Pilot plants and materials laboratories dry pastes, powders and plant extracts that spoil if they are heated in air. They need a benchtop vacuum drying oven that takes a full batch on the plain metal shelves they already own. It must work with their own pump. Operators load it by hand, watch the batch while it dries, and wipe the inside with alcohol between products. A run may last several days. The vapours are water and ethanol.

The oven stands on a strong laboratory bench and is rolled forward for cleaning. We expect to sell 300 a year.

| Need | Target or limit |
|---|---|
| Shelves, existing | 14 of 489 × 533 × 12.7 mm and about 1 kg, with up to 10 kg on each; at least 15 mm free above each |
| Working temperature | up to 250 °C, reached empty within 160 min |
| Evenness at 250 °C | walls beside the shelves within 15 K of the set point |
| Vacuum | 0.67 mbar or lower |
| Pump and gas connections | one KF25 flange each (ISO 2861) |
| Supply | 220 V single phase, NEMA 6-20 outlet, at most 16 A |
| Size, door shut, without hoses and cord | at most 1,100 wide, 850 deep, 950 mm high |
| Mass, empty | at most 240 kg |
| View | whole shelf stack visible with the door shut |
| Door | opens at least 150°; at most 100 N at the handle |
| Surfaces in contact with vapour | resist water and ethanol |
| Safety | IEC 61010-2-010; a failed control must not leave the heat on |
| Cost | works cost at most 6,000 USD; special tooling at most 50,000 USD in all |

# The design

## What the atmosphere and the shelves demand

Fourteen shelves need a room of about 502 × 521 × 546 mm, or 143 L. At 0.101 MPa the atmosphere pushes on the door opening with 502 × 521 × 0.101 = 26.4 kN. No hinge or latch should carry that. The shelves add 14 × 110 N = 1.5 kN.

In vacuum, convection all but stops, so the shelves must get their heat mainly through metal contact and radiation. At 16 A the supply gives 3.5 kW. Five walls of 600 W draw 3,000 / 220 = 13.6 A. With 700 W each they would draw 15.9 A, and the controls' 0.2 A would exceed the limit.

## A box, and where to put everything else

| Question | Chosen | Alternative | Why it loses |
|---|---|---|---|
| Chamber form | box | cylinder round the same stack | needs a 661 mm bore and 187 L; most shelf edges lie far from the heated wall |
| Walls | 4.76 mm with stiffeners | plain 10 mm plate | sees 137 MPa at the sides and brings the oven from 209 to about 251 kg |
| Controls and valves | 170 mm column beside the chamber | the same space below, or behind | 1,024 mm high, or 921 mm deep |
| Heat | plates outside the walls | heated shelves | the user's shelves are plain, and each heater would need leads through the vacuum wall |
| Sealing pane | floats on springs | fixed in the door | hinge errors would go straight into the gasket |

The column makes the oven wider, and width is the limit with room to spare.

## Thin walls that survive vacuum

A bare 4.76 mm side wall, held at its corners 521 mm apart, would see qL²/2t² = 605 MPa. I set 135 MPa as the limit for hot stainless steel. Two hoops of folded channel, 50 wide and 38 high, leave a longest free span of 190 mm, and the same formula gives 80 MPa. Two more channels stiffen the back.

The chamber is two folded halves with 30 mm inside corners. Their seams lie at mid-height of the sides, where a hoop's bending is about half that at its corners. The middle ledges cover them, so the leak test comes before the ledges.

Seven folded channels a side give fourteen ledges, 31.75 mm clear. Above a shelf 19 mm stays free. The channels also lead wall heat to the shelves.

## Heat where it leaks away

The front loses heat to the door and cabinet, so the 600 W of each wall but the back is split into 275 W front, 200 W middle and 125 W rear. The back has three plates of 200 W. All are clamped to welded studs that pierce nothing. Lagging is 76 mm thick on five faces.

The walls and the back are separate control zones. The contactor's coil runs through a limit thermostat and a trip relay, so a solid-state relay that fails closed still loses its supply.

## A hot chamber in a painted cabinet

From cold to 250 °C the chamber grows by 0.4%. It stands on insulating runners, and its foot bolts have 3 mm of play all round. A welded collar rests on 9 mm of mica behind the cabinet's front. Six springs hold it there with 6 × 16.2 N/mm × 7 mm = 680 N, against 440 N from the latched pane. The front's opening is 4 mm clear of the cold wall; growth takes up about 2.5 mm of that at the top.

## A door that only has to start the seal

The sealing pane is 19 mm toughened glass. As a simply supported plate over 538 mm it sees about 0.30 × 0.101 × 538² / 19² = 24 MPa. A 12 mm pane would see 61 MPa, above the 50 MPa I allow. Heat stress from the pane's cooler edges isn't in these sums and has to be worked out.

Two springs of 20 N/mm, pressed 11 mm when latched, give 440 N. That lays down the gasket's fin; the atmosphere then squeezes the beads. The pane can retreat 4.5 mm, of which the latch uses 3. A thinner outer pane guards the hot one; how hot its own face gets must be calculated before release.

The latch goes about 1.5 mm past centre. Its hook carries roughly half the spring force, 220 N. On a 20 mm crank, with 3 N·m of friction, the handle needs (4.4 + 3) / 0.128 = 58 N.

## Materials and processes for 300 a year

The tooling limit rules out press tools for the large shells, so they are laser-cut and folded. The cost aim also favours 304 over 316 for the chamber; water and ethanol don't require more.

| Pieces | Material | Process | What it asks of the shape |
|---|---|---|---|
| Cabinet and door sheets | steel DC01, 1.21 and 1.52 mm | laser, bend, weld, powder | relieved corners, open flanges |
| Base rails, corner posts | mild steel S235, 3.04 mm | laser, bend | 4 mm inside radius |
| Chamber, stiffeners, ledges | stainless steel 304 | laser, bend, weld, passivate | bevelled seams |
| Hinge leaves, hook, latch base, keeper | stainless steel 304 | investment casting, milling | rounded edges, stock on working faces |
| Guide pins, lever pivot, keeper pin | stainless steel 420 | turning | relieved threads where screwed |
| Heat break | mica sheet | die cutting | flat ring |
| Runners | GPO-3 laminate | sawing, drilling | plain bar |
| Gasket; grip | silicone; rubber NBR | moulding | parting faces; a slide for the grip |

One hinge leaf serves cabinet and door, so 1,200 castings share one wax tool.

The main bought parts are heaters, glass, wool, valves, tube fittings, gauge, castors, controller, limit thermostat and switchgear.

## Order of assembly

1. Weld and coat the housing; fit the castors.
2. Weld the chamber and leak-test it; tack in the ledges.
3. Fit heaters, the lagging of all walls but the back, collar springs and mica.
4. Slide the chamber in from behind on its runners; fit the front screws and foot bolts.
5. Fit valves, controls, probes and pipes; lag the back; wire; close the covers.
6. Push on the gasket and stick the warning label beside it. Build and hang the door; set the keeper.

## Check against the brief

| Target | Verdict |
|---|---|
| Shelf places | met: 14, with 19 mm free where 15 are asked |
| Shelf load | to be tested: ledges see 5 MPa; base rails are estimated below 150 MPa |
| 250 °C in 160 min | to be tested: the 82 kg chamber alone takes 82 × 0.5 × 230 / 3 kW = 52 min; my estimate with losses is 140 min |
| Evenness within 15 K | missed: about 228 °C in the first 50 mm; 240 to 250 °C behind it, by estimate. Chamber and cabinet must become 50 mm deeper at the front, and the front heaters must move forward with the mouth while the shelves stay behind the cool strip. This takes some of the 20 min in hand at warm-up, so wall temperatures and warm-up must be worked out anew |
| 0.67 mbar | to be tested |
| KF25 connections | met: one each |
| 16 A | met: 13.8 A with controls, by a NEMA 6-20 plug |
| Size | met: about 965 × 751 × 854 mm of 1,100 × 850 × 950, over light lead, ports and raised feet; the deeper chamber makes it 751 + 50 = 801 mm deep |
| Mass | met: the parts add up to about 209 kg, and the extra depth adds about 4 kg of chamber wall and 4 kg of housing and lagging, 217 kg in all against 240, so weigh the first oven |
| View | met: 540 mm square window before a 502 × 521 mm mouth |
| Door angle | met: 180°, at least 150° asked |
| Handle force | to be tested: 58 N calculated |
| Rolling forward | met: 217 + 154 = 371 kg loaded, on four castors for 250 kg each |
| Runs of several days | not shown: the silicone gasket's life at the mouth's heat must be tested |
| Vapour contact | met by material: stainless steel, glass, silicone, PTFE, FKM and one copper gauge washer |
| Safety standard, failed control | to be tested, once faults in the heating circuit and ignition of ethanol vapour have been analysed |
| Cost and tooling | not costed; folded shells, 304 and the shared hinge leaf serve them, but parts and tools must be priced before release |

Some weak spots stay open:

- The painted front may reach 120 °C under the gasket and 100 °C beside it. Like the mouth that it surrounds, it is too hot to touch, so a hot-surface label right of the gasket shows when the door is open. The painted front still needs a guard against touch.
- The front bays of roof and floor may reach 290 °C during warm-up; their heaters need less power or a probe of their own.
- Swinging the door shut with the lever down is bearable to about 0.8 m/s; a harder slam bends the latch, so the door must get a buffer.
- The ledges' laps hold liquid until a hot run under vacuum dries them. If the buyer can't spare that run between products, the ledges must lift out.
- The hoops' mitred corners need a stress sum, then strain measurements at the first evacuation, and the levelling feet a test under full load.

The model that follows still has the shorter chamber. Please don't release it for production until the extra depth and the shifted front heaters have been drawn in and the open points above are settled.

design.py (build123d, millimetres) builds the pieces and their assembly, and ends with product, the parts list, where each made piece names the folder of its shop programs. Its other words: bodies: what moves as one, the first standing still; joins: how the copies of a body hold; joints: a tree, each at 0 in the pose drawn; stops: copies that meet at the end of a range; followers: pushed along until they touch; springs: their two ends; order: each copy with the way it comes from, and how far; show: about six seconds of the product at work; pushed: stays until it is moved on; carries: the load of its use; yearly: how many are made in a year; spec: the ratings, loads, sizes and flows of such a product; drives: what moves each axis; tools: tool points with their payload; harnesses: wires and cables with their ends, holds and runs, cut to length. Part 1 of 5:

FILE: design.py
"""Benchtop vacuum drying oven: 143 L, 250 C, five heated walls, 220 V 3,000 W."""

import math

from build123d import *

# Sizes run from the middle of the cabinet's face: x right, y in, z up. The door's are those when shut.

# Stock
T = 1.52  # housing, door, racks
T_COVER = 1.21
T_CHANNEL, CHANNEL_R = 3.04, 4  # rails and stiffeners
T_WALL, WALL_R = 4.76, 6  # chamber
T_BAR = 6.35
RELIEF = 0.5  # of a flange's end from the next bend
CORNER_GAP = 0.2  # between two flanges of a closed corner
TIGHT = 0.02  # a reamer's undersize for a dowel
LEAD_IN = 0.3  # chamfer at the mouth of a reamed hole
CAST_R = 0.6  # in the corner of a cast well
CENTRE_HOLE = 2.5  # for the tailstock
COARSE = {3: 0.5, 4: 0.7, 5: 0.8, 6: 1, 8: 1.25}  # pitches
CLEAR = {3: 3.2, 4: 4.5, 5: 5.5, 6: 6.6, 8: 9}  # holes for screws
COVER_HOLE, LINER_HOLE = 5.5, 4.5  # for tapping screws 4.2 and 3.5, wide enough for a folded or welded frame's scatter
PILOT = {2.9: 2.3, 3.5: 2.8, 4.2: 3.3}  # holes that tapping screws cut their thread in
GROMMET, DOOR_GROMMET = (20, 15), (8, 5.5)  # hole in the sheet, and bore
SUNK_HEAD = 11.2  # M5, ISO 10642
STUD_FLANGE, STUD_HOLE = (12, 2), 13.5  # the weld face of a heater stud M5, and its hole in the heater
EARTH_FLANGE, EARTH_RING_T = (12, 2), 0.8  # an earthing stud's flange is the flat seat of the whole ring
EARTH_WASHER, EARTH_SPRING = (5.3, 10, 1), (5.3, 11, 1.2)  # ISO 7089; the nut's conical washer to DIN 6796, pressed flat

# Cabinet and control column
HALF_W, HALF_H, DEPTH = 375, 381, 636
CASTOR_H = 82
AXIS_Z = CASTOR_H + HALF_H
FLANGE = 20
SHELL_D = DEPTH - T_COVER
COLUMN_W, COLUMN_Y, COLUMN_RETURN, COVER_RETURN = 170, 90, 30, 14
COLUMN_X, COLUMN_RIGHT = HALF_W + COLUMN_W / 2, HALF_W + COLUMN_W
COLUMN_MID = (COLUMN_Y + DEPTH) / 2
SEAM_X, SEAM_Z = HALF_W - 11, HALF_H - 11  # screw lines on the flanges
RETURN_Z = HALF_H - FLANGE - 1  # upright flanges stop short of the trays
REAR_SCREW_X, REAR_SCREW_Z = (-320, 0, 320), (-280, 0, 280)
SIDE_SCREW_Y, SERVICE_SCREW_X = (-200, 0, 200), (-55, 55)
VENT_SLOT, VENT_PITCH, VENT_COUNT, VENT_Z = (60, 4), (75, 12), (4, 8), 250
COVER_RIB, COVER_RIB_Z = (600, 50), 270
RAIL_X, RAIL_H, RAIL_L = 310, 25, 625
RAIL_W = 2 * (HALF_W - 2 * T - RAIL_X)  # its outer flange carries the side wall
BACKING, BACKING_PITCH, BACKING_SHIFT = (44.45, 70), (18, 50), 3.5  # tapped plates behind hinges and keeper
POST_W, POST_D = 19, 58
WARNING, WARNING_AT = (60, 0.5), (328, 0)  # side and thickness of the triangle beside the gasket, which shows when the door is open

# Levelling castors: four M6 on 58 square
CASTOR_X, CASTOR_INSET, CASTOR_PLATE, CASTOR_PLATE_T, CASTOR_PITCH = 315, 46, 73, 6, 58
CASTOR_TRAIL, WHEEL_D, WHEEL_W = 36, 50, 28
CASTOR_FOOT_X, CASTOR_FOOT_PITCH = -11, 1.75
CASTOR_FOOT_DROP, CASTOR_LIFT = 8, 10  # the foot's way to the floor, and on to level the oven
THUMBWHEEL_Z, BOLT_SQUARE = (-26, -43), 6.5
CASTOR_HEADINGS = (-58, -66, -90, -90)

# Chamber
ROOM_W, ROOM_H, ROOM_D, ROOM_R = 502, 521, 546, 30
SEAM_BEVEL, SEAM_ANGLE = 3, 30  # the V of the two long seams
LIP = 10  # stands out of the cabinet and carries the gasket
BACK_Y = ROOM_D - LIP
OUT_X, OUT_Z, OUT_Y = ROOM_W / 2 + T_WALL, ROOM_H / 2 + T_WALL, BACK_Y + T_WALL
MOUTH_GAP = 4  # between hot wall and painted front
COLLAR, COLLAR_T, COLLAR_GAP, NIB_W, NIB_PITCH = (600, 620), 7.94, 0.8, 30, 260
BREAK_T, BREAK_LAYERS, BREAK_GAP, BREAK_W, BREAK_EAR = 3, 3, 7, 12, 24  # mica between collar and front
COLLAR_Y = T + BREAK_LAYERS * BREAK_T
COLLAR_PITCH, COLLAR_Z = 185, (317, -317)
COLLAR_SCREW_X, HOLDER_X = [[COLLAR_PITCH * (i - (count - 1) / 2) for i in range(count)] for count in (4, 3)]
COLLAR_SCREWS, HOLDERS = [[(x, z) for z in COLLAR_Z for x in xs] for xs in (COLLAR_SCREW_X, HOLDER_X)]
COLLAR_THREAD, COLLAR_HEAD = (8, 10), (17.8, 4.8)  # truss head screws, JIS B 1111
NUT_BAR = (580, 19.05, T_BAR)  # behind the front, clear of the hot collar
HOLDER_D, HOLDER_HEAD, HOLDER_THREAD, HOLDER_KEY = 8, (15, 5, 1), (5, 6), (4, 3)  # pins in the nut bars
HOLDER_EAR, HOLDER_HOLE, HOLDER_WASHER = 36, 15, (8.4, 24, 3)  # the collar's hole leaves 2 for tolerances beside the growth
HOLDER_SPRING_D, HOLDER_WIRE, HOLDER_COILS, HOLDER_FREE, HOLDER_FITTED = 14, 2, 5, 27, 20  # 16 N/mm: six press with 680 N against the latched door's 440
HOLDER_L = COLLAR_Y + COLLAR_T + HOLDER_WASHER[2] + HOLDER_FITTED - T - NUT_BAR[2]
GROWTH = 0.004  # at 250 C the chamber has grown by this share, from the middle of its soles
BREAK_PINS, BREAK_PIN, BREAK_HOLE = [(-280, 0), (280, 0)], (4, 16), 5  # the mica hangs on two pins
STIFFENER_W, STIFFENER_H, HOOP_Y, BACK_STIFFENER_X = 50, 38, (160, 400), 90
LUG_W, LUG_H, LUG_HOLE = 36, 50, 18
FOOT_X, FOOT_W, FOOT_BORE, FOOT_HOLE = 270, 40, 8.2, 16  # the hole in floor, rail and runner leaves 3 for a growth of 1.9
FOOT_BOLT, FOOT_WASHER, FOOT_NUT = (10, 30, (16, 7, 0.6), (8, 13), (5, 4)), (10.5, 30, 2.5), (8, 14, 6.5)  # ISO 7379, ISO 7093, DIN 928
RUNNER_W, RUNNER_T, RUNNER_X, RUNNER_Y, RUNNER_PITCH, RUNNER_RELIEF = 44.45, 22.225, 278, (135, 630), 240, 18
RAIL_TOP = T + T_CHANNEL - HALF_H
FOOT_Z = RAIL_TOP + RUNNER_T
BACK_STUD_X, BACK_STUD_Z = [[pitch * (i - (count - 1) / 2) for i in range(count)] for pitch, count in ((90, 6), (103, 4))]
DIMPLE_D, DIMPLE_DEPTH = 10, 0.25
SUCTION_AT, VENT_AT, STUB_D = (173, -187), (-197, 211), 21.3
GASKET_FACE, GASKET_INSIDE, GASKET_H = 35, 2.5, 18
GASKET_RAMP = (0.3, 8)  # its inner back edge runs out to the wall over this length, and leads a shelf out
GASKET_GRIP, GASKET_LEAD_IN = 0.8, 1.5  # each flank of its groove is pressed back so far by the lip
FIN_PROUD, GASKET_SQUEEZE = 2, 1.8  # the pane's springs lay the fin down, and the atmosphere's 30 kN squeeze the beads

# Racks for shelves of 489 x 533 x 12.7
CHANNELS, LEDGE_PITCH = 7, 31.75 + T  # a side, each with two ledges
LEDGE_L, LEDGE_W, LEDGE_CLIP, RACK_Y = 510, 19, 6, 270

# Heaters, sensors and lagging
HEATER_L, HEATER_T, HEATER_Y = 430, 3, sum(HOOP_Y) / 2
# A wall's 600 W lie in all three bays between its hoops, with the largest share at the front, which feeds the collar and the pane.
WALL_HEATERS = {  # middle from HEATER_Y, width, places of the braces, watts
    "Front": (-202, 105, (-28, 28), 275),
    "Middle": (0, 180, (-45, 45), 200),
    "Rear": (202, 105, (0,), 125),
}
BACK_HEATER, BACK_HEATER_X, BACK_WATTS = (120, 340), (-180, 0, 180), 200  # upright, between the stiffeners
HEAD, HEAD_PITCH, HEAD_WIRE_Z, HEAD_U, BACK_HEAD_V = (22, 18, 15), 10, 11, 195, 60  # the ceramic cap over a heater's two nickel pins
LEAD_RISE, LEAD_HOLE = 35, 20  # so far from the terminals the supply wires leave through the lagging
BRACE, BRACE_STUDS = (340, 25, 10), (-100, 100)
BOSS_D, BOSS_L, BOSS_TAP, BOSS_AT, BOSS_WINDOW = 15.875, 22, 12, (-20, -4.5), (31, 20)
PROBE_BAYS = "Front", "Middle"  # of the right wall: the middle probe is displayed, and the front one keeps its bay from running ahead
PROBE_D, PROBE_L, PROBE_THREAD, PROBE_TILT = 6, 145, (8, 10), 30  # it leans back, so that its hexagon stands in the column
PROBE_Y = [HEATER_Y + WALL_HEATERS[bay][0] + BOSS_AT[1] for bay in PROBE_BAYS]
BULB_D, BULB_L, CAPILLARY_D, WELL_CLIP_L, WELL_CLIP_RIM = 5, 65, 2.5, 8, (8, 1)
WELL_D, WELL_WALL, WELL_L, WELL_Y, WELL_Z, WELL_WAY = 6.35, 0.5, 500, 42, 178, 9  # takes the bulb from the rear to the right wall's front heater
WELL_BAYS, WELL_H = ("Front", "Rear"), HEATER_T + WELL_D / 2  # a clip in each
BACK_PROBE_L = 50
CUTOUT_D, CUTOUT_H, CUTOUT_ARM, CUTOUT_LUG = 16, 13, 18, (18, 0.8)  # on the middle back heater
CLIP_V, CLIP_L, CLIP_FOOT, CLIP_T, CLIP_PRESS = -100, 50, 8, 0.61, 0.2  # a clip is drawn free, and the well or the back probe lifts it
CLIP_H = WELL_D / 2 * (1 + math.sqrt(2)) - CLIP_PRESS
CLIP_U = -WELL_Z - CLIP_FOOT - CLIP_H
CAPILLARY_Z, CHAMBER_EARTH_AT = 185, (215, -225)
LAG, LAG_POCKET, LAG_SKIN, LAG_Y, HOLDER_POCKET = 76, 20, 12, COLLAR_Y + COLLAR_T, (28, 75)
BAND_Y, BAND_W, BAND_T = (70, 480), 12, 0.5

# Door
DOOR_FRONT, DOOR_BACK, LINER_Y = -75, -23, -47
DOOR_MID, SKIN_Y = (DOOR_FRONT + DOOR_BACK) / 2, DOOR_FRONT + T
STILE_X, STILE_R, DOOR_RAIL_H = 325, 10, 41
WINDOW, WINDOW_R = 540, 18
REVEAL_X, REVEAL_Z = 290, 296
OUTER_PANE, OUTER_PANE_T, TAPE_W, TAPE_T = (600, 610), 5, 16, 1
REVEAL_Y = SKIN_Y + OUTER_PANE_T + 2 * TAPE_T
LINER_SCREWS = [(sx * x, sz * z) for sz in (1, -1) for sx in (-1, 1) for x, z in ((57, 366), (171, 366), (285, 366), (299, 366), (312, 348))]
PANE_W, PANE_H, PANE_T = 566, 626, 19
FLOAT, LATCHED = 4.5, 3  # the pane's travel on its springs, and how much of it the latch takes up
PANE_Y = LATCHED - GASKET_H - PANE_T / 2
PAD_T, CARRIER_H = 1.5, 20
CARRIER_L, CARRIER_W, CARRIER_Z = PANE_W + 2 * (PAD_T + T), PANE_T + 2 * (PAD_T + T), PANE_H / 2 + PAD_T + T
TRUNNION_D, TRUNNION_COLLAR, TRUNNION_L = 8, 2, 17
THRUST_WASHER, PANE_WASHERS = (8.1, 14, 1), (2, 1)  # below and above the pane: the fitter adds or leaves out one, until 1 to 2 are free for it to grow
YOKE_W, YOKE_H, YOKE_D, YOKE_NOSE = 60, 16, 20, 18
YOKE_Z = CARRIER_Z + TRUNNION_COLLAR + PANE_WASHERS[0] * THRUST_WASHER[2] + YOKE_H / 2
GUIDE_X, GUIDE_D, GUIDE_M, GUIDE_THREAD, GUIDE_HEAD, GUIDE_KEY = 22, 10, 6, 9, (13, 3), (5, 3)
GUIDE_HOLE, GUIDE_TRAVEL = 10.2, 1  # one pin runs in a hole and the other in a slot, so that their pitch and lean may stray
MOUNT_BAR = (730, 25.4, 9.525)
MOUNT_Y = SKIN_Y + MOUNT_BAR[2]
SETTING_BLOCK, SETTING_X = (60, YOKE_Z - (MOUNT_BAR[1] + OUTER_PANE[1]) / 2, TAPE_T + OUTER_PANE_T), 150
SPRING_D, SPRING_WIRE, SPRING_COILS, SPRING_FREE, SPRING_FITTED = 12, 2, 8, 38, 30  # 20 N/mm: 220 N each when latched
SPRING_POCKET, YOKE_EYE = (13, SPRING_FITTED - FLOAT), PANE_Y - MOUNT_Y - FLOAT
LIGHT_L, LIGHT_W, LIGHT_H, LIGHT_WALL, LIGHT_Y, LIGHT_Z, LIGHT_PITCH = 305, 14, 7, 1.5, -57.5, -15, 270
BOARD_L, BOARD_W, BOARD_T, LED_PITCH, LED_STRINGS = 300, 10, 1.6, 28, (3, 3)
PAD_U, PAD_PITCH = 3.5 - BOARD_L / 2, 4
LIGHT_HOLE_Y, LIGHT_HOLE_Z, LIGHT_DAB_Z = LIGHT_Y - 1, -270, -225

# Hinges
HINGE_OFFSET, HINGE_Y, HINGE_Z = 9, -15, (281, -241)
HINGE_X = -HALF_W - HINGE_OFFSET
LEAF_H, LEAF_W, LEAF_T, LEAF_HOLES = 80, 55, 5, 37
LEAF_RIB = 12
KNUCKLE_D, KNUCKLE_GAP, HINGE_PIN_D = 16, THRUST_WASHER[2], 8
HINGE_END_PLAY = 0.8  # lets the two hinges differ in height
DOOR_OPEN = 105
DOOR_STOP = 180
DOOR_JACK, CABINET_JACK, JACK_D = (DOOR_MID, -172), (22, -312), 10

# Latch: u toward the cabinet and v up from the lever's pivot, w out from the door's edge
PIVOT_Y, PIVOT_Z, PIVOT_D = -40, -4, 10
LATCH_BASE, LATCH_MID, LATCH_CORNER, LATCH_EDGE = (54, 80, 12), (DOOR_MID - PIVOT_Y + 1, -PIVOT_Z), 11, 4
LATCH_SCREWS, SCREW_WELL = [(-24, 33), (-24, -25), (8, -25)], (10, 5.5)
CRANK = (-20, -2)  # past centre when shut
CRANK_PIN_D, CRANK_SEAT_D, CRANK_RECESS, CRANK_FLARE = 8, 7, (11.5, 2), 0.8
PIVOT_HEAD, PIVOT_THREAD, PIN_KEY = (15, 7, 3), (8, 8.5), (5, 3)
DISC, DISC_CONE, DISC_PRESS = (10.2, 20, 1.1), 0.45, 0.25  # two disc springs A 20 press the lever with 1150 N: 3 N m of friction
BRAKE_WASHER, PIVOT_WASHER, DISC_RECESS_D = (10.1, 20, 1), (10.1, 15, 1), 20.5
DISC_H = DISC[2] + DISC_CONE - DISC_PRESS
PEG, DOWEL_D, DOWEL_L, PEG_DEPTH = (-7, 14), 6, 18, 6.5  # the hook's peg and the lever's stop are like dowels
TRACK_AT, TRACK_SWEEP, TRACK_W, TRACK_DEPTH = (21, 11.5), (2, -65), 6.5, 5.5  # the groove that steers the peg: its centre, and its ends in degrees from the peg
LEVER_SWING, STOP_R, STOP_ANGLE = 95, 15, -62
STOP_PLAY = 0.5  # between the stop pin and the cut flank that passes it
STOP_PIN = (STOP_R * math.cos(math.radians(STOP_ANGLE)), STOP_R * math.sin(math.radians(STOP_ANGLE)))
LATCH_PLAY, DOOR_SAG = 0.3, 1  # beside the lever, and between the hook and the top of the keeper's pin
LEVER_W0 = LATCH_BASE[2] + LATCH_PLAY
DISC_SEAT = LEVER_W0 - BRAKE_WASHER[2] - 2 * DISC_H
HOOK_W0, HOOK_T, HOOK_EDGES = LEVER_W0 + T_BAR + LATCH_PLAY, 10, (2, 4)  # rounded toward the door, and outward
HOOK_EYE, HOOK_NECK, HOOK_CLAW, HOOK_DROP = 18, 15, 18, 14
HOOK_RISE, HOOK_LIFT = (48, 65), 9  # degrees: its back and its belly from the eye; the most that it tilts when open
TANG_U, TANG_W, TANG_END, KNEE_V, LEVER_OFFSET = -6, 20, -173, -54, 32
GRIP_W, GRIP_T, GRIP_END, RIVET_V, RIVET_HOLE = 35, 15, -181, -104, 3.1
GRIP_MID = LEVER_W0 + LEVER_OFFSET + T_BAR / 2
CATCH, CATCH_D, CATCH_L = (67, 0), 10, 20  # the keeper's roller
CATCH_BORE, CATCH_HEAD, CATCH_TIP = 8, (10, 2.5, 1), (0.4, 0.8)
CATCH_PIN_D, KEEPER_BORE = 7.95, 7.91  # the roller's pin is pressed into the hole of an undersize 5/16 in reamer
KEEPER, KEEPER_TRAVEL, KEEPER_CORNER, KEEPER_EDGE = (38, 78, 9), 3, 9, 2.5
KEEPER_WAIST, KEEPER_BOSS = (28, 6), (16, 12)  # length and thickness between the two pads; across the pin's boss at root and top
KEEPER_Y, KEEPER_Z = PIVOT_Y + CATCH[0], PIVOT_Z + CATCH[1]

# Controls
GAUGE_Z, CONTROLLER_Z, VALVE_Z = 286, 184, (64, -58)
DIAL_AT, SWITCH_AT = (437, -270), (500, -270)
GAUGE_FLANGE, GAUGE_BEZEL, GAUGE_CASE, GAUGE_DIAL, GAUGE_PCD, GAUGE_DEPTH, GAUGE_THREAD = 72, 56, 50, 46, 64, 34, 11
GAUGE_WASHER, GAUGE_GAP = (5.2, 9.5, 1), 2  # the connector comes tight on the washer, this far short of the gauge's square
GAUGE_TAP = GAUGE_THREAD + GAUGE_WASHER[2] - GAUGE_GAP
CONTROLLER, CONTROLLER_CUT, CONTROLLER_DEPTH, CONTROLLER_PITCH = 96, 92, 80, 7.6  # IEC 61554
DISPLAY, DISPLAY_AT, KEY, KEYS = (58, 39), (0, 12), (11, 11, 2), [(x, -30) for x in (-30, 0, 15, 30)]
SWITCH, SWITCH_CUT, SWITCH_TILT, SWITCH_DEPTH = (31, 25, 2.2), (28.5, 22), 8, 17
ROCKER_V, ROCKER_W, SWITCH_TAB_PITCH = (5.5, -5.5), 9, 10  # power above, lights below
DIAL_D, DIAL_HOLE, THERMOSTAT, THERMOSTAT_PITCH, THERMOSTAT_TAB_PITCH = 48, 10, (44, 36, 30), 28, 13

# Quarter-turn ball valves for panel mounting
VALVE_END, VALVE_FLATS, VALVE_BARREL, BALL_DEPTH = 35, 27, (32, 34), 32
BALL_D, VALVE_BORE, VALVE_PLAY = 20, 10, 0.1
BONNET_D, BONNET_M, BONNET_L, FINE_PITCH = 26, 16, 11, 1.5  # its shoulder lies behind the panel, and its thread passes through
STEM_D, STEM_TOP, STEM_FLAT = 8, 34, (3, 13)
ELBOW_STUD, ELBOW_TAP, ELBOW_NECK, ELBOW_RING = 12, 14, (14.5, 1.5), (13.94, 2.62)  # adjustable stud end G3/8, ISO 1179-3
ELBOW_GLAND = (20.8, 24, 2)  # its retaining ring leaves the O-ring squeezed 24% on the port's flat face, ISO 1179-1
ROSETTE_BORE, ROSETTE_CORE, ROSETTE_TAP, SPANNER_PITCH, SPANNER_HOLE = 8.5, 14.5, 12, 21, (3, 3)
ROSETTE_D, ROSETTE_H, ROSETTE_RIM, ROSETTE_TOP = 46, 18, 9, 28
KNOB_D, KNOB_H, KNOB_HUB, KNOB_HEAD, KNOB_LOBES, KNOB_BORE, KNOB_SCREW_Z = 47, 44, 26, 16, 8, 14, 6
G_QUARTER, G_THREE_EIGHTHS, G_PITCH = 13.16, 16.66, 1.337  # ISO 228

# Pipes
TUBE_D, TUBE_WALL, SMALL_TUBE_D, SMALL_TUBE_WALL, BEND_R = 12.7, 1.2, 6.35, 0.9, 25.4
TUBE_BORE = TUBE_D - 2 * TUBE_WALL
ELBOW_X, SOCKET, STUB_SOCKET, GAUGE_SOCKET = 52, 16, 14, 16  # to the floors of the fittings' sockets
PIPE_Y, TEE_Y, PIPE_SLOT = 608, 480, 20  # the chamber's pipes run straight for 10 behind their nuts
ELBOW_Y = COLUMN_Y + T + BALL_DEPTH + SOCKET
KF_D, KF_RECESS, KF_RECESS_DEPTH, KF_RIM, KF_NECK, KF_TAPER = 40, 26.2, 2.5, 3, 28, 15  # KF25, ISO 2861
KF_BORE, KF_BORE_DEPTH, KF_EDGE = 24, 26, 0.4
PORT_H, PORT_PLATE, PORT_PCD, PORT_SPIGOT, PORT_SOCKET = 40, 64, 50, 19, (TUBE_D + 0.1, 10)

# Switchgear
GEAR_Y, GEAR_Z, GEAR_L, GEAR_H, GEAR_STAND = 380, -225, 360, 230, 16
GEAR_SCREWS = [(u, v * (GEAR_H / 2 + 9)) for u in (-150, 150) for v in (-1, 1)]
DIN_W, DIN_H = 35, 7.5  # EN 60715
GEAR_RAIL_AT, GEAR_RAIL_L, BREAKER_RAIL_L, RAIL_END = (-75, -45), 206, 66, 8
RAIL_UNITS = END_STOP_W, BUZZER_W, TRIP_W, LINKS_W, FUSE_W, CONTACTOR_W, _ = 8, 18, 18, 42, 36, 45, 8  # from front to rear
LINK_WAY, LINK_POLES = 5, "L1 L2 L3 L4 N5 N6 N7 N8"  # each column has an entry above and one below
SINK_AT, SINK, SINK_FOOT, SINK_FOOT_T, SINK_PITCH = (100, -50), (50, 80, 50), 80, 3, 66
RELAY_PITCH, RELAY_TAP, BACK_RELAY_AT = 47.6, 9, (-10, 70)  # the plate itself takes the back relay's 3 W
DRIVER_AT, DRIVER_PITCH = (-90, 80), 89
BLOCK_AT, BLOCK, BLOCK_PITCH, BLOCK_WAY = (102, 70), (145, 24, 18), 135, 7.5
BLOCK_POLES = "W1 N1 W2 N2 W3 N3 W4 N4 B5 N5 B6 N6 B7 N7 B8 C8"  # jumper bars join the ways of one letter: walls, neutral, back; C leads to the cut-out
BREAKER_AT, BRACKET, BRACKET_PITCH, GLAND_AT = (478, -190), (74, 50, 54), 94, (478, -320)
BREAKER_CUT, GLAND_HOLE = (36, 46), 20.2
BREAKER_WINDOW, BREAKER_COVER, BREAKER_COVER_SCREWS = (40, 80), (56, 112), [(0, -48), (0, 48)]
BREAKER_CASE, TOGGLE, TOGGLE_Z, TOGGLE_TILT = (35.6, 85, 68, 45, 44), (28, 14), 63, 35
PROBE_GROMMETS = [(y + (HALF_W - T / 2 - OUT_X) * math.tan(math.radians(PROBE_TILT)), -BOSS_AT[0]) for y in PROBE_Y]
WALL_GROMMET, BACK_GROMMET, CUTOUT_GROMMET, BULB_GROMMET, LIGHT_GROMMET = (480, -10), (555, -10), (575, 35), (553, CAPILLARY_Z), (150, -100)
GROMMETS = WALL_GROMMET, BACK_GROMMET, CUTOUT_GROMMET, BULB_GROMMET, LIGHT_GROMMET, *PROBE_GROMMETS
EARTH_AT, BOND_AT = (590, -340), (595, -75)
COVER_BOND_Z, SERVICE_BOND, SIDE_BOND_Y, REAR_BOND = 330, (440, 570), (480, 400), (342, 570, 90)
CORD_L, PLUG_AT, PLUG_D, PLUG_L = 2000, (450, 960), 36, 62
TIE_MOUNT, TIE_MOUNT_H, LIGHT_FEED_Y = 19, 4.5, 110


# Drawing aids
X, Y, Z = Vector(1, 0, 0), Vector(0, 1, 0), Vector(0, 0, 1)
UP, DOWN = (Align.CENTER, Align.CENTER, Align.MIN), (Align.CENTER, Align.CENTER, Align.MAX)
CUT = Mode.SUBTRACT


def outline(corners, plane=Plane.XY):
    """A sketch through corners (u, v) or (u, v, radius)."""
    with BuildSketch() as shape:
        Polygon(*[c[:2] for c in corners], align=None)
        for u, v, radius in (c for c in corners if len(c) == 3):
            fillet(shape.vertices().sort_by_distance((u, v, 0))[0], radius)
    return plane * shape.sketch


def folded(line, t, plane=Plane.XY, r=None):
    """The section of a folded sheet that lies to the left of line; the inside radius is t unless given."""
    r = r or t
    points = [Vector(*p) for p in line]
    lefts = [Z.cross(b - a).normalized() for a, b in zip(points, points[1:])]
    near, far = [], []
    for p, a, b in zip(points, lefts[:1] + lefts, lefts + lefts[-1:]):
        q, turn = p + (a + b) * (t / (1 + a.dot(b))), a.cross(b).Z
        radii = ((), ()) if abs(turn) < 1e-9 else ((r + t,), (r,)) if turn > 0 else ((r,), (r + t,))
        near.append((p.X, p.Y, *radii[0]))
        far.append((q.X, q.Y, *radii[1]))
    return outline(near + far[::-1], plane)


def channel(width, height, t, plane, r=None):
    """A folded U, its back on the plane's first axis."""
    return folded([(-width / 2, height), (-width / 2, 0), (width / 2, 0), (width / 2, height)], t, plane, r)


def hat(width, height, brim, t, plane):
    """A folded top hat, its brims on the plane's first axis; width and height are outside."""
    u, v = width / 2 - t, height - t
    return folded([(-width / 2 - brim, 0), (-u, 0), (-u, v), (u, v), (u, 0), (width / 2 + brim, 0)], t, plane)


def tray(length, width, height, t=T):
    """Adds a sheet on z = 0 with four flanges folded up and relieved corners."""
    corner = 2 * t + RELIEF
    extrude(channel(length, height, t, Plane.XZ), amount=width / 2 - corner, both=True)
    extrude(channel(width, height, t, Plane.YZ), amount=length / 2 - corner, both=True)


def block(xs, ys, zs, mode=Mode.ADD):
    """Adds or cuts a box between limits."""
    with Locations((min(xs), min(ys), min(zs))):
        Box(*(abs(b - a) for a, b in (xs, ys, zs)), align=Align.MIN, mode=mode)


def turned(profile, plane=Plane.XZ, mode=Mode.ADD):
    """Adds or cuts a profile (r, h), revolved about the plane's second axis."""
    revolve(outline(profile, plane), Axis(plane.origin, plane.y_dir), mode=mode)


def hexagon(flats, start, end, plane=Plane.XY, mode=Mode.ADD):
    with BuildSketch(plane.offset(start)) as shape:
        RegularPolygon(flats / 2, 6, major_radius=False)
    extrude(shape.sketch, amount=end - start, mode=mode)


def drill(places, d, depth=None):
    """Cuts holes along each place's z: through, or down to depth."""
    with Locations(*places):
        Cylinder(d / 2, depth or 200, align=DOWN if depth else Align.CENTER, mode=CUT)


def square_holes(places):
    """Cuts the holes that keep carriage bolts from turning, so that a castor is changed from below."""
    with Locations(*places):
        Box(BOLT_SQUARE, BOLT_SQUARE, T_CHANNEL, align=UP, mode=CUT)


def countersink(places):
    """Cuts a clearance hole with the cone of an M5 head."""
    with Locations(*places):
        CounterSinkHole(CLEAR[5] / 2, SUNK_HEAD / 2, counter_sink_angle=90)


def blind(places, d, depth):
    """Cuts holes that end in the drill's point."""
    drill(places, d, depth)
    with Locations(*places), Locations((0, 0, -depth)):
        Cone(0, d / 2, 0.3 * d, align=DOWN, mode=CUT)


def ream(places, d, depth=None, lead_in=LEAD_IN):
    """Cuts holes with a chamfered mouth; under a blind one the drill has gone 0.5 deeper."""
    drill(places, d, depth)
    if depth:
        blind(places, round(d - 0.2, 1), depth + 0.5)
    if lead_in:
        with Locations(*places):
            Cone(d / 2 - lead_in, d / 2 + lead_in, 2 * lead_in, align=DOWN, mode=CUT)


def centre_hole(place):
    with Locations(place):
        Cone(0, CENTRE_HOLE / 2, CENTRE_HOLE * math.sin(math.radians(60)), align=DOWN, mode=CUT)


def key_socket(flats, depth, top):
    """Cuts a broached hexagon, with room for the chips under it."""
    blind([(0, 0, top)], flats + 0.1, depth + 0.8)
    hexagon(flats, top - depth, top, mode=CUT)


def shoulder_pin(d, length, head, thread, key):
    """A pin on z = 0, with a head (across, high, edge radius) and its socket above, and a relieved thread (size, length) below."""
    (across, high, edge), (size, long) = head, thread
    crest, top, relief = size / 2, length + high, -2 * COARSE[size]
    root = crest - round(0.7 * COARSE[size], 1)
    with BuildPart() as pin:
        turned([(0, -long), (root, -long), (crest, crest - root - long), (crest, relief), (root, relief), (root, 0), (d / 2, 0), (d / 2, length), (across / 2, length), (across / 2, top, edge), (0, top)])
        key_socket(*key, top)
    return pin.part


def facing(point, out, across=None):
    """A place at point whose z looks along out."""
    return Plane(point, x_dir=across or (Y if abs(out.X) > 0.9 else X), z_dir=out).location


def grid(pitch, middle=(0, 0)):
    return [(middle[0] + i * pitch[0] / 2, middle[1] + j * pitch[1] / 2) for i in (-1, 1) for j in (-1, 1)]


def pair(pitch, middle=(0, 0)):
    return [(middle[0] + i * pitch / 2, middle[1]) for i in (-1, 1)]


def circle_of(pcd, count, middle=(0, 0)):
    """Evenly spaced points, the first at the top."""
    turns = [2 * math.pi * i / count for i in range(count)]
    return [(middle[0] + pcd / 2 * math.sin(a), middle[1] + pcd / 2 * math.cos(a)) for a in turns]


def mouth(grow, mode=Mode.ADD):
    """Adds or cuts the chamber's inside outline, grown all round."""
    return RectangleRounded(ROOM_W + 2 * grow, ROOM_H + 2 * grow, ROOM_R + grow, mode=mode)


CASTORS = [(x, y) for y in (CASTOR_INSET, SHELL_D - CASTOR_INSET) for x in (-CASTOR_X, CASTOR_X)]
CASTOR_SCREWS = [p for c in CASTORS for p in grid((CASTOR_PITCH, CASTOR_PITCH), c)]
FEET = [(x, y) for y in HOOP_Y for x in (-FOOT_X, FOOT_X)]
RUNNER_SCREWS = grid((2 * RUNNER_X, RUNNER_PITCH), (0, SHELL_D / 2))
RUNNER_HOLES = [([(x - RUNNER_X, y) for x, y in places if abs(x - RUNNER_X) < RUNNER_W / 2 and y > RUNNER_Y[0]], d)
                for places, d in ((FEET, FOOT_HOLE), (CASTOR_SCREWS, RUNNER_RELIEF), (RUNNER_SCREWS, PILOT[4.2]))]
PORTS = [(COLUMN_X + ELBOW_X, z) for z in VALVE_Z]


# Housing
def make_wrapper():
    """Front and both sides of the cabinet, with flanges for the rear cover. Under the gasket it reaches 120 C, so the housing takes a heat-stable powder."""
    with BuildPart() as wrapper:
        line = [(FLANGE - HALF_W, SHELL_D), (-HALF_W, SHELL_D), (-HALF_W, 0), (HALF_W, 0), (HALF_W, SHELL_D), (HALF_W - FLANGE, SHELL_D)]
        extrude(folded(line, T), amount=HALF_H, both=True)
        for s in (-1, 1):
            block((-HALF_W, HALF_W), (SHELL_D - 2 * T - RELIEF, SHELL_D), (s * RETURN_Z, s * HALF_H), CUT)
        with BuildSketch(Plane.XZ):
            mouth(T_WALL + MOUTH_GAP)
            with Locations(*COLLAR_SCREWS):
                Circle(CLEAR[COLLAR_THREAD[0]] / 2)
        extrude(amount=-T, mode=CUT)
        with BuildSketch(Plane.YZ.offset(-HALF_W)):
            with Locations(*[p for z in HINGE_Z for p in grid(BACKING_PITCH, (HINGE_Y + LEAF_HOLES, z))]):
                Circle(CLEAR[5] / 2)
            with Locations(CABINET_JACK):
                Circle(JACK_D / 2)
        extrude(amount=T, mode=CUT)
        with BuildSketch(Plane.YZ.offset(HALF_W)):
            with Locations(*grid(BACKING_PITCH, (KEEPER_Y, KEEPER_Z))):
                Circle(CLEAR[5] / 2)
            with Locations(*[(GEAR_Y + u, GEAR_Z + v) for u, v in GEAR_SCREWS]):
                Circle(PILOT[4.2] / 2)
            with Locations(*GROMMETS):
                Circle(GROMMET[0] / 2)
            with Locations((DEPTH, SUCTION_AT[1]), (DEPTH, VENT_AT[1])):  # the pipes slide in from behind
                SlotCenterToCenter(2 * (DEPTH - PIPE_Y), PIPE_SLOT)
        extrude(amount=-FLANGE, mode=CUT)
        drill([facing((x, SHELL_D, z), Y) for x in (-SEAM_X, SEAM_X) for z in REAR_SCREW_Z], PILOT[4.2], T)
    return wrapper.part


def make_roof():
    with BuildPart() as roof:
        tray(2 * (HALF_W - T), SHELL_D - T, FLANGE)
        drill([facing((x, (SHELL_D - T) / 2, HALF_H - SEAM_Z), Y) for x in REAR_SCREW_X], PILOT[4.2], T)
    return roof.part


def make_floor():
    middle = (SHELL_D + T) / 2
    with BuildPart() as floor:
        add(make_roof())
        square_holes([(x, y - middle) for x, y in CASTOR_SCREWS])
        drill([(x, y - middle) for x, y in FEET], FOOT_HOLE)
        drill([(x, y - middle) for x, y in RUNNER_SCREWS], COVER_HOLE)
    return floor.part


def make_base_rail():
    """Takes two castors below and a runner above; holes for both hands."""
    with BuildPart() as rail:
        extrude(channel(RAIL_W, RAIL_H, T_CHANNEL, Plane.XZ, r=CHANNEL_R), amount=RAIL_L / 2, both=True)
        square_holes([(x - RAIL_X, y - SHELL_D / 2) for x, y in CASTOR_SCREWS if x > 0])
        drill([(FOOT_X - RAIL_X, s * (y - SHELL_D / 2)) for y in HOOP_Y for s in (-1, 1)], FOOT_HOLE)
        drill([(x - RAIL_X, y - SHELL_D / 2) for x, y in RUNNER_SCREWS if x > 0], COVER_HOLE)
    return rail.part


def corner_post():
    """Closes the left front corner into a box from rail to roof; its ends are coped round their flanges."""
    x, y, top = POST_W + T - HALF_W, POST_D + T, HALF_H - T
    with BuildPart() as post:
        extrude(folded([(x, T), (x, y), (T - HALF_W, y)], T_CHANNEL, Plane.XY.offset(RAIL_TOP), r=CHANNEL_R), amount=top - RAIL_TOP, dir=Z)
        for ends, side in (((RAIL_TOP, RAIL_TOP + RAIL_H), POST_W / 2), ((top - FLANGE, top), 2 * T + RELIEF)):
            block((-HALF_W, T + side - HALF_W), (T, y), ends, CUT)
            block((-HALF_W, x), (T, 3 * T + RELIEF), ends, CUT)
    return post.part


def make_hinge_post():
    with BuildPart() as post:
        add(corner_post())
        drill([facing((POST_W + T - HALF_W, *CABINET_JACK), X)], 2 * JACK_D, T_CHANNEL)
    return post.part


def make_keeper_post():
    with BuildPart() as post:
        add(corner_post().mirror(Plane.YZ))
    return post.part


def column_face():
    """Adds the channel that closes an end of the column: face on z = 0, the cabinet at -x."""
    extrude(channel(COLUMN_W, COLUMN_RETURN, T, Plane((0, 0, 0), X, Y)), amount=HALF_H, both=True)
    for s in (-1, 1):
        block((-COLUMN_W / 2, 2 * T + RELIEF - COLUMN_W / 2), (s * RETURN_Z, s * HALF_H), (-COLUMN_RETURN, 0), CUT)


def make_column_front():
    dial, switch = [(x - COLUMN_X, z) for x, z in (DIAL_AT, SWITCH_AT)]
    with BuildPart() as panel:
        column_face()
        drill([(0, GAUGE_Z)], GAUGE_CASE + 1)
        drill(circle_of(GAUGE_PCD, 3, (0, GAUGE_Z)), PILOT[2.9])
        drill([(0, z) for z in VALVE_Z], BONNET_M + 0.5)
        drill([dial], DIAL_HOLE)
        drill(pair(THERMOSTAT_PITCH, dial), CLEAR[4])
        with Locations((0, CONTROLLER_Z)):
            Box(CONTROLLER_CUT, CONTROLLER_CUT, 4 * T, mode=CUT)
        with Locations(switch):
            Box(SWITCH_CUT[0] + 0.2, SWITCH_CUT[1], 4 * T, mode=CUT)
    return panel.part


def make_service_panel():
    """The column's back, with ports, breaker and cord; its y points down."""
    breaker, gland, *ports = [(x - COLUMN_X, -z) for x, z in (BREAKER_AT, GLAND_AT, *PORTS)]
    with BuildPart() as panel:
        column_face()
        drill([(x, z) for x in SERVICE_SCREW_X for z in (-SEAM_Z, SEAM_Z)] + pair(BRACKET_PITCH, breaker), COVER_HOLE)
        drill(ports, PORT_SPIGOT + 1)
        drill([p for port in ports for p in circle_of(PORT_PCD, 3, port)], PILOT[4.2])
        drill([gland], GLAND_HOLE)
        with BuildSketch(Plane.YZ.offset(-COLUMN_W / 2)):  # its flange slides over the chamber's pipes
            with Locations(*[(-z, PIPE_Y - DEPTH - PIPE_SLOT / 2) for _, z in (SUCTION_AT, VENT_AT)]):
                SlotCenterToCenter(PIPE_SLOT, PIPE_SLOT, rotation=90)
        extrude(amount=T, mode=CUT)
        with Locations(breaker):
            Box(*BREAKER_WINDOW, 4 * T, mode=CUT)
            drill(BREAKER_COVER_SCREWS, PILOT[4.2])
    return panel.part


def make_breaker_cover():
    """Comes off for a screwdriver to reach the breaker's four terminals."""
    with BuildPart() as cover:
        with BuildSketch():
            RectangleRounded(*BREAKER_COVER, 4)
            Rectangle(*BREAKER_CUT, mode=CUT)
        extrude(amount=T)
        drill(BREAKER_COVER_SCREWS, COVER_HOLE)
    return cover.part


def make_column_tray():
    """Top or bottom of the column; both ends are pierced, so that one piece serves for both."""
    width, length, z = COLUMN_W - T, DEPTH - COLUMN_Y - 2 * T, HALF_H - SEAM_Z
    with BuildPart() as lid:
        tray(width, length, FLANGE)
        drill([facing((width / 2, y, z), X) for y in SIDE_SCREW_Y], PILOT[4.2], T)
        drill([facing((x + T / 2, s * length / 2, z), Y * s) for x in SERVICE_SCREW_X for s in (-1, 1)], PILOT[4.2], T)
    return lid.part


def make_side_cover():
    """Slotted low and high, so that air rises past the relay."""
    width = DEPTH - COLUMN_Y - 2 * COLUMN_RETURN - 1
    with BuildPart() as cover:
        extrude(channel(width, COVER_RETURN, T, Plane((0, 0, 0), X, Y)), amount=HALF_H, both=True)
        for u, v in grid((2, 2)):
            block((u * width / 2, u * (width / 2 - 2 * T - RELIEF)), (v * RETURN_Z, v * HALF_H), (-COVER_RETURN, 0), CUT)
        with BuildSketch():
            with Locations((0, -VENT_Z), (0, VENT_Z)), GridLocations(*VENT_PITCH, *VENT_COUNT):
                SlotOverall(*VENT_SLOT)
        extrude(amount=-T, mode=CUT)
        drill([(y, z) for y in SIDE_SCREW_Y for z in (-SEAM_Z, SEAM_Z)], COVER_HOLE)
    return cover.part


REAR_SCREWS = [(x, z) for z in (-SEAM_Z, SEAM_Z) for x in REAR_SCREW_X] + [(x, z) for x in (-SEAM_X, SEAM_X) for z in REAR_SCREW_Z]


def make_rear_cover():
    with BuildPart() as cover:
        with BuildSketch():
            RectangleRounded(2 * HALF_W, 2 * HALF_H, 2)
        extrude(amount=T_COVER)
        drill(REAR_SCREWS, COVER_HOLE)
    return cover.part


def make_cover_rib():
    """Stiffens the rear cover and keeps the back slab on the chamber."""
    with BuildPart() as rib:
        extrude(channel(COVER_RIB[1], SHELL_D - OUT_Y - LAG, T_COVER, Plane.YZ), amount=COVER_RIB[0] / 2, both=True)
    return rib.part


def make_backing_plate():
    with BuildPart() as plate:
        with Locations((BACKING_SHIFT, 0)):
            Box(*BACKING, T_BAR, align=UP)
        drill(grid(BACKING_PITCH), 5)
    return plate.part


# Chamber
def make_chamber_half():
    """Floor or roof with half of each side; the bevelled seams lie behind the middle ledges."""
    rise = SEAM_BEVEL * math.tan(math.radians(SEAM_ANGLE))
    with BuildPart() as half:
        extrude(channel(2 * OUT_X, OUT_Z, T_WALL, Plane.XZ, r=ROOM_R), amount=-ROOM_D)
        bevel = extrude(outline([(ROOM_W / 2, OUT_Z - rise), (ROOM_W / 2 + SEAM_BEVEL, OUT_Z), (ROOM_W / 2, OUT_Z)], Plane.XZ), amount=ROOM_D, dir=Y, mode=CUT)
        mirror(bevel, about=Plane.YZ, mode=CUT)
    return half.part


def make_chamber_back():
    with BuildPart() as back:
        with BuildSketch():
            mouth(T_WALL)
        extrude(amount=T_WALL)
        drill([SUCTION_AT, VENT_AT], STUB_D + 0.1)
        with Locations(*[(x, z, T_WALL) for x in BACK_STUD_X[1:-1] for z in BACK_STUD_Z]):  # the studs' welds draw these in
            Cone(DIMPLE_D / 4, DIMPLE_D / 2, DIMPLE_DEPTH, align=DOWN, mode=CUT)
    return back.part


def make_collar():
    """Eight nibs centre it on the walls, where these can give; the weld fills the gap between them. Its holes are centred on their pins when it is half warm."""
    with BuildPart() as collar:
        with BuildSketch():
            RectangleRounded(*COLLAR, 10)
            with Locations(*[Vector(x, z) - Vector(x, z - FOOT_Z) * GROWTH / 2 for x, z in HOLDERS]):
                Circle(HOLDER_EAR / 2)
                Circle(HOLDER_HOLE / 2, mode=CUT)
            mouth(T_WALL + COLLAR_GAP, CUT)
            with GridLocations(NIB_PITCH, 2 * (OUT_Z + COLLAR_GAP), 2, 2):
                Rectangle(NIB_W, 2 * COLLAR_GAP)
            with GridLocations(2 * (OUT_X + COLLAR_GAP), NIB_PITCH, 2, 2):
                Rectangle(2 * COLLAR_GAP, NIB_W)
        extrude(amount=COLLAR_T)
        drill(BREAK_PINS, BREAK_PIN[0])
    return collar.part


def make_nut_bar():
    """Takes four collar screws from the front and three holder pins from behind."""
    with BuildPart() as bar:
        Box(*NUT_BAR, align=UP)
        drill([(x, 0) for x in COLLAR_SCREW_X], COLLAR_THREAD[0])
        drill([(x, 0) for x in HOLDER_X], HOLDER_THREAD[0])
    return bar.part


def make_holder_pin():
    """Passes the collar without touching it. The spring under its head keeps the collar on the mica, however thick that is, and lets it grow."""
    return shoulder_pin(HOLDER_D, HOLDER_L, HOLDER_HEAD, HOLDER_THREAD, HOLDER_KEY)


def make_holder_spring():
    return ring(HOLDER_SPRING_D - 2 * HOLDER_WIRE, HOLDER_SPRING_D, HOLDER_FITTED)


def break_outline(mode=Mode.ADD):
    """Adds or cuts the outside of the mica rings, with an ear at each pin."""
    mouth(T_WALL + BREAK_GAP + BREAK_W, mode)
    SlotCenterPoint((0, 0), BREAK_PINS[0], BREAK_EAR, mode=mode)


def make_heat_break():
    """A narrow ring, clear of the collar's weld, that backs the door gasket."""
    with BuildPart() as layer:
        with BuildSketch():
            break_outline()
            mouth(T_WALL + BREAK_GAP, CUT)
        extrude(amount=BREAK_T)
        drill(BREAK_PINS, BREAK_HOLE)
    return layer.part


def make_collar_packing():
    """Wool round the mica rings, which shields the front from the collar."""
    with BuildPart() as packing:
        with BuildSketch():
            Rectangle(COLLAR[0], 2 * COLLAR_Z[0] - NUT_BAR[1] - 1)
            break_outline(CUT)
        extrude(amount=BREAK_LAYERS * BREAK_T)
    return packing.part


def hoop_side(half, web_end):
    """One side of a hoop, for a wall of twice half. Its flanges follow the chamber's corners to the mitres; the bend reliefs vent it."""
    r, bend = ROOM_R + T_WALL, CHANNEL_R + T_CHANNEL
    end, horn = half + STIFFENER_H - bend, r * (1 - math.sqrt(0.5))
    with BuildPart() as rib:
        extrude(channel(STIFFENER_W, STIFFENER_H + r, T_CHANNEL, Plane.YZ, r=CHANNEL_R), amount=end, dir=X)
        with BuildSketch(Plane.XZ):
            with BuildLine():
                Polyline((half - r, STIFFENER_H), (0, STIFFENER_H), (0, 0), (end, 0), (end, bend), (half - horn, STIFFENER_H + horn))
                TangentArc((half - r, STIFFENER_H), (half - horn, STIFFENER_H + horn), tangent=(1, 0))
            make_face()
        extrude(amount=STIFFENER_W, both=True, mode=Mode.INTERSECT)
        block((end, half + web_end), (bend - STIFFENER_W / 2, STIFFENER_W / 2 - bend), (0, T_CHANNEL))
        mirror(about=Plane.YZ)
    return rib.part


def make_cross_stiffener():
    return hoop_side(OUT_X, STIFFENER_H)

def make_upright_stiffener():
    """Notched for the bulb's well near where the bending changes sign, and at both ends, so that it fits either way up."""
    with BuildPart() as rib:
        add(hoop_side(OUT_Z, STIFFENER_H - T_CHANNEL))
        with BuildSketch(Plane.XZ), Locations(*pair(2 * WELL_Z, (0, STIFFENER_H))):
            SlotCenterToCenter(2 * WELL_H, WELL_WAY, rotation=90)
        extrude(amount=STIFFENER_W, both=True, mode=CUT)
    return rib.part


def make_back_stiffener():
    """Stands between two of the back heaters."""
    with BuildPart() as rib:
        extrude(channel(STIFFENER_W, STIFFENER_H, T_CHANNEL, Plane.YZ, r=CHANNEL_R), amount=OUT_Z, both=True)
    return rib.part


def make_lifting_lug():
    """One on each hoop. A hoist sets the 100 kg chamber by them on a lift table, level with the runners."""
    with BuildPart() as lug:
        with BuildSketch():
            Rectangle(LUG_W, LUG_H - LUG_W / 2, align=(Align.CENTER, Align.MIN))
            with Locations((0, LUG_H - LUG_W / 2)):
                Circle(LUG_W / 2)
                Circle(LUG_HOLE / 2, mode=CUT)
        extrude(amount=T_WALL / 2, both=True)
    return lug.part


def make_chamber_foot():
    """A C under the end of a hoop; the origin is the hole for its weld nut."""
    height, toe, heel = -OUT_Z - STIFFENER_H - FOOT_Z, OUT_X + 1 - FOOT_X, OUT_X + STIFFENER_H - FOOT_X
    with BuildPart() as foot:
        extrude(folded([(toe, 0), (heel, 0), (heel, height), (toe, height)], T_WALL, Plane.XZ, r=WALL_R), amount=FOOT_W / 2, both=True)
        drill([(0, 0, T_WALL)], FOOT_BORE, T_WALL)
    return foot.part


def make_runner():
    """An insulating bar, higher than the floor's rear flange, on which two feet slide in and then stand. Turned over it serves the other side."""
    with BuildPart() as runner:
        block((-RUNNER_W / 2, RUNNER_W / 2), RUNNER_Y, (-RUNNER_T / 2, RUNNER_T / 2))
        for places, d in RUNNER_HOLES:
            drill(places, d)
    return runner.part


def make_ledge():
    """A channel that leads the wall's heat into the shelves on its two flanges; their clipped ends lead a shelf in. It is only tacked on, so the lap vents all round."""
    with BuildPart() as ledge:
        extrude(channel(LEDGE_PITCH + T, LEDGE_W, T, Plane.YZ), amount=LEDGE_L / 2, both=True)
        chamfer(ledge.edges().filter_by(Axis.Y).group_by(Axis.Z)[-1], LEDGE_CLIP)
    return ledge.part


def heater_brace(studs):
    length, width, height = BRACE
    with BuildPart() as brace:
        extrude(channel(width, height, T, Plane.YZ), amount=length / 2, both=True)
        drill([(u, 0) for u in studs], CLEAR[5])
    return brace.part


def make_heater_brace():
    return heater_brace(BRACE_STUDS)


def make_back_brace():
    return heater_brace(BACK_STUD_Z)


def make_sensor_boss():
    """Welded on the shelf-carrying wall in the middle of a heater; a Pt100 screws into it."""
    size, top = PROBE_THREAD[0], [(0, 0, BOSS_L)]
    with BuildPart() as boss:
        with Locations(*top):
            Cylinder(BOSS_D / 2, BOSS_L + BOSS_D, align=DOWN)
        split(bisect_by=Plane.XY.rotated((PROBE_TILT, 0, 0)))
        blind(top, 6.8, BOSS_TAP + 3 * COARSE[size])
        drill(top, size, BOSS_TAP)
    return boss.part


def make_bulb_clip():
    """Its ridge springs the limit bulb's well, or the back probe, onto a heater's sheath."""
    line = [(-CLIP_FOOT, 0), (CLIP_FOOT, 0), (CLIP_FOOT + CLIP_H, CLIP_H), (CLIP_FOOT + 2 * CLIP_H - 1, 1)]
    with BuildPart() as clip:
        extrude(folded(line, CLIP_T, Plane.XZ, r=WELL_D / 2), amount=CLIP_L / 2, both=True)
        drill([(0, 0)], CLEAR[5])
    return clip.part


def make_door_gasket():
    """One moulded ring, 60 Shore A. Its groove grips the chamber's lip. A fin, bevelled so that it lies down toward the air, makes the first seal, and two beads carry the pane."""
    inner, outer, h = -GASKET_INSIDE, GASKET_FACE - GASKET_INSIDE, GASKET_H
    flank = [(0, 0), (GASKET_GRIP, GASKET_LEAD_IN), (GASKET_GRIP, LIP)]
    groove = flank + [(T_WALL - u, v) for u, v in flank[::-1]]
    valley, tip = h - 7, h + FIN_PROUD
    fin = [(19, valley, 1), (19, tip), (18.7, tip), (17.9, tip - 1.5, 2), (17.5, valley, 1), (14.5, valley, 1)]
    beads = [(14, h, 2), (9.5, h, 2), (8, h - 2, 0.5), (6.5, h, 2), (inner, h, 3)]
    section = [(inner, GASKET_RAMP[1]), (-GASKET_RAMP[0], 0), *groove, (outer, 0), (outer - 1, valley, 6), *fin, *beads]
    with BuildSketch() as path:
        mouth(0)
    with BuildPart() as gasket:
        sweep(outline([(ROOM_W / 2 + c[0], *c[1:]) for c in section], Plane.XZ), path.wire())
    return gasket.part


def slab(length, hoop_ends):
    """Adds the blanket for one wall as it lies, pressed in over the welds, the heaters, their wires, and the hoops between hoop_ends; its inner face is z = 0."""
    half = STIFFENER_W / 2 + 1
    blanket = Box(length, 2 * (OUT_Y - HEATER_Y), LAG, align=UP, mode=Mode.PRIVATE)
    add(blanket.chamfer(WALL_R, None, blanket.edges().filter_by(Axis.X).group_by(Axis.Z)[0]))
    with Locations(*[(0, y - HEATER_Y) for y in HOOP_Y]):
        block(hoop_ends, (-half, half), (0, STIFFENER_H + 1), CUT)
        with Locations((HEAD_U, 0)):
            Box(HEAD[0], 2 * (half + LEAD_RISE), STIFFENER_H + 14, align=UP, mode=CUT)
    for v, width, *_ in WALL_HEATERS.values():
        with Locations((0, v)):
            Box(HEATER_L + 4, width + 4, LAG_POCKET, align=UP, mode=CUT)
    drill([(HEAD_U, WALL_HEATERS["Rear"][0] + LEAD_RISE)], LEAD_HOLE)


def make_roof_slab():
    """Slit for the lifting lugs, and cut out from outside for the holder pins, which so stay cool; the same cut serves the floor."""
    width, length = HOLDER_POCKET
    with BuildPart() as lagging:
        slab(2 * OUT_X, (-OUT_X, OUT_X))
        with Locations(*[(0, y - HEATER_Y) for y in HOOP_Y]):
            Box(2 * T_WALL, STIFFENER_W, LAG, align=UP, mode=CUT)
        with Locations(*[(x, HEATER_Y - OUT_Y) for x in HOLDER_X]):
            block((-width / 2, width / 2), (0, length), (COLLAR_Z[0] - OUT_Z - width / 2, LAG), CUT)
    return lagging.part


def make_left_slab():
    """Covers the hoops' upper corners, and lets the feet out below."""
    with BuildPart() as lagging:
        slab(2 * (OUT_Z + LAG), (-OUT_Z - LAG, OUT_Z + STIFFENER_H + 1))
    return lagging.part


def make_right_slab():
    """As the left one, but its x points down, and it is pierced for the probes and pressed in over the well."""
    with BuildPart() as lagging:
        slab(2 * (OUT_Z + LAG), (OUT_Z + LAG, -OUT_Z - STIFFENER_H - 1))
        drill([(BOSS_AT[0], WALL_HEATERS[bay][0], BOSS_L + 3) for bay in PROBE_BAYS], BOSS_WINDOW[0], BOSS_L)
        drill([Pos(BOSS_AT[0], y - HEATER_Y) * Rot(-PROBE_TILT, 0, 0) for y in PROBE_Y], 2 * PROBE_D)
        with Locations((-WELL_Z, 0)):
            Box(WELL_WAY, OUT_Y, WELL_H + WELL_WAY / 2, align=UP, mode=CUT)
    return lagging.part


def make_back_slab():
    """Inner face on z = 0, y down, pressed in by all that stands on the back wall. It is grooved for the pipes and bulges over them."""
    half_w, half_h, groove, reach = OUT_X + LAG, OUT_Z + LAG, PIPE_Y - OUT_Y + 8, PIPE_SLOT + LAG_SKIN
    with BuildPart() as lagging:
        Box(2 * half_w, 2 * half_h, LAG, align=UP)
        for x, z in (SUCTION_AT, VENT_AT):
            block((x - reach, half_w), (-z - reach, reach - z), (LAG, groove + LAG_SKIN))
        with BuildSketch():
            with Locations(*pair(2 * BACK_STIFFENER_X)):
                RectangleRounded(STIFFENER_W + 2, 2 * OUT_Z + 16, 8)
        extrude(amount=STIFFENER_H + 1, mode=CUT)
        with BuildSketch():
            RectangleRounded(2 * BACK_HEATER_X[-1] + BACK_HEATER[0] + 6, BACK_HEATER[1] + 12, 8)
            for x, z in ((BACK_HEATER_X[-1], CAPILLARY_Z), CHAMBER_EARTH_AT):
                SlotCenterPoint((half_w, -z), (x, -z), 32)
        extrude(amount=LAG_POCKET, mode=CUT)
        with BuildSketch():
            for x, z in (SUCTION_AT, VENT_AT):
                SlotCenterPoint((half_w, -z), (x, -z), PIPE_SLOT)
                with Locations((x, -z)):
                    Circle(18)
        extrude(amount=groove, mode=CUT)
        drill([(0, CLIP_V + CUTOUT_ARM + LEAD_RISE)] + [(x, BACK_HEAD_V - LEAD_RISE) for x in BACK_HEATER_X], LEAD_HOLE)
    return lagging.part
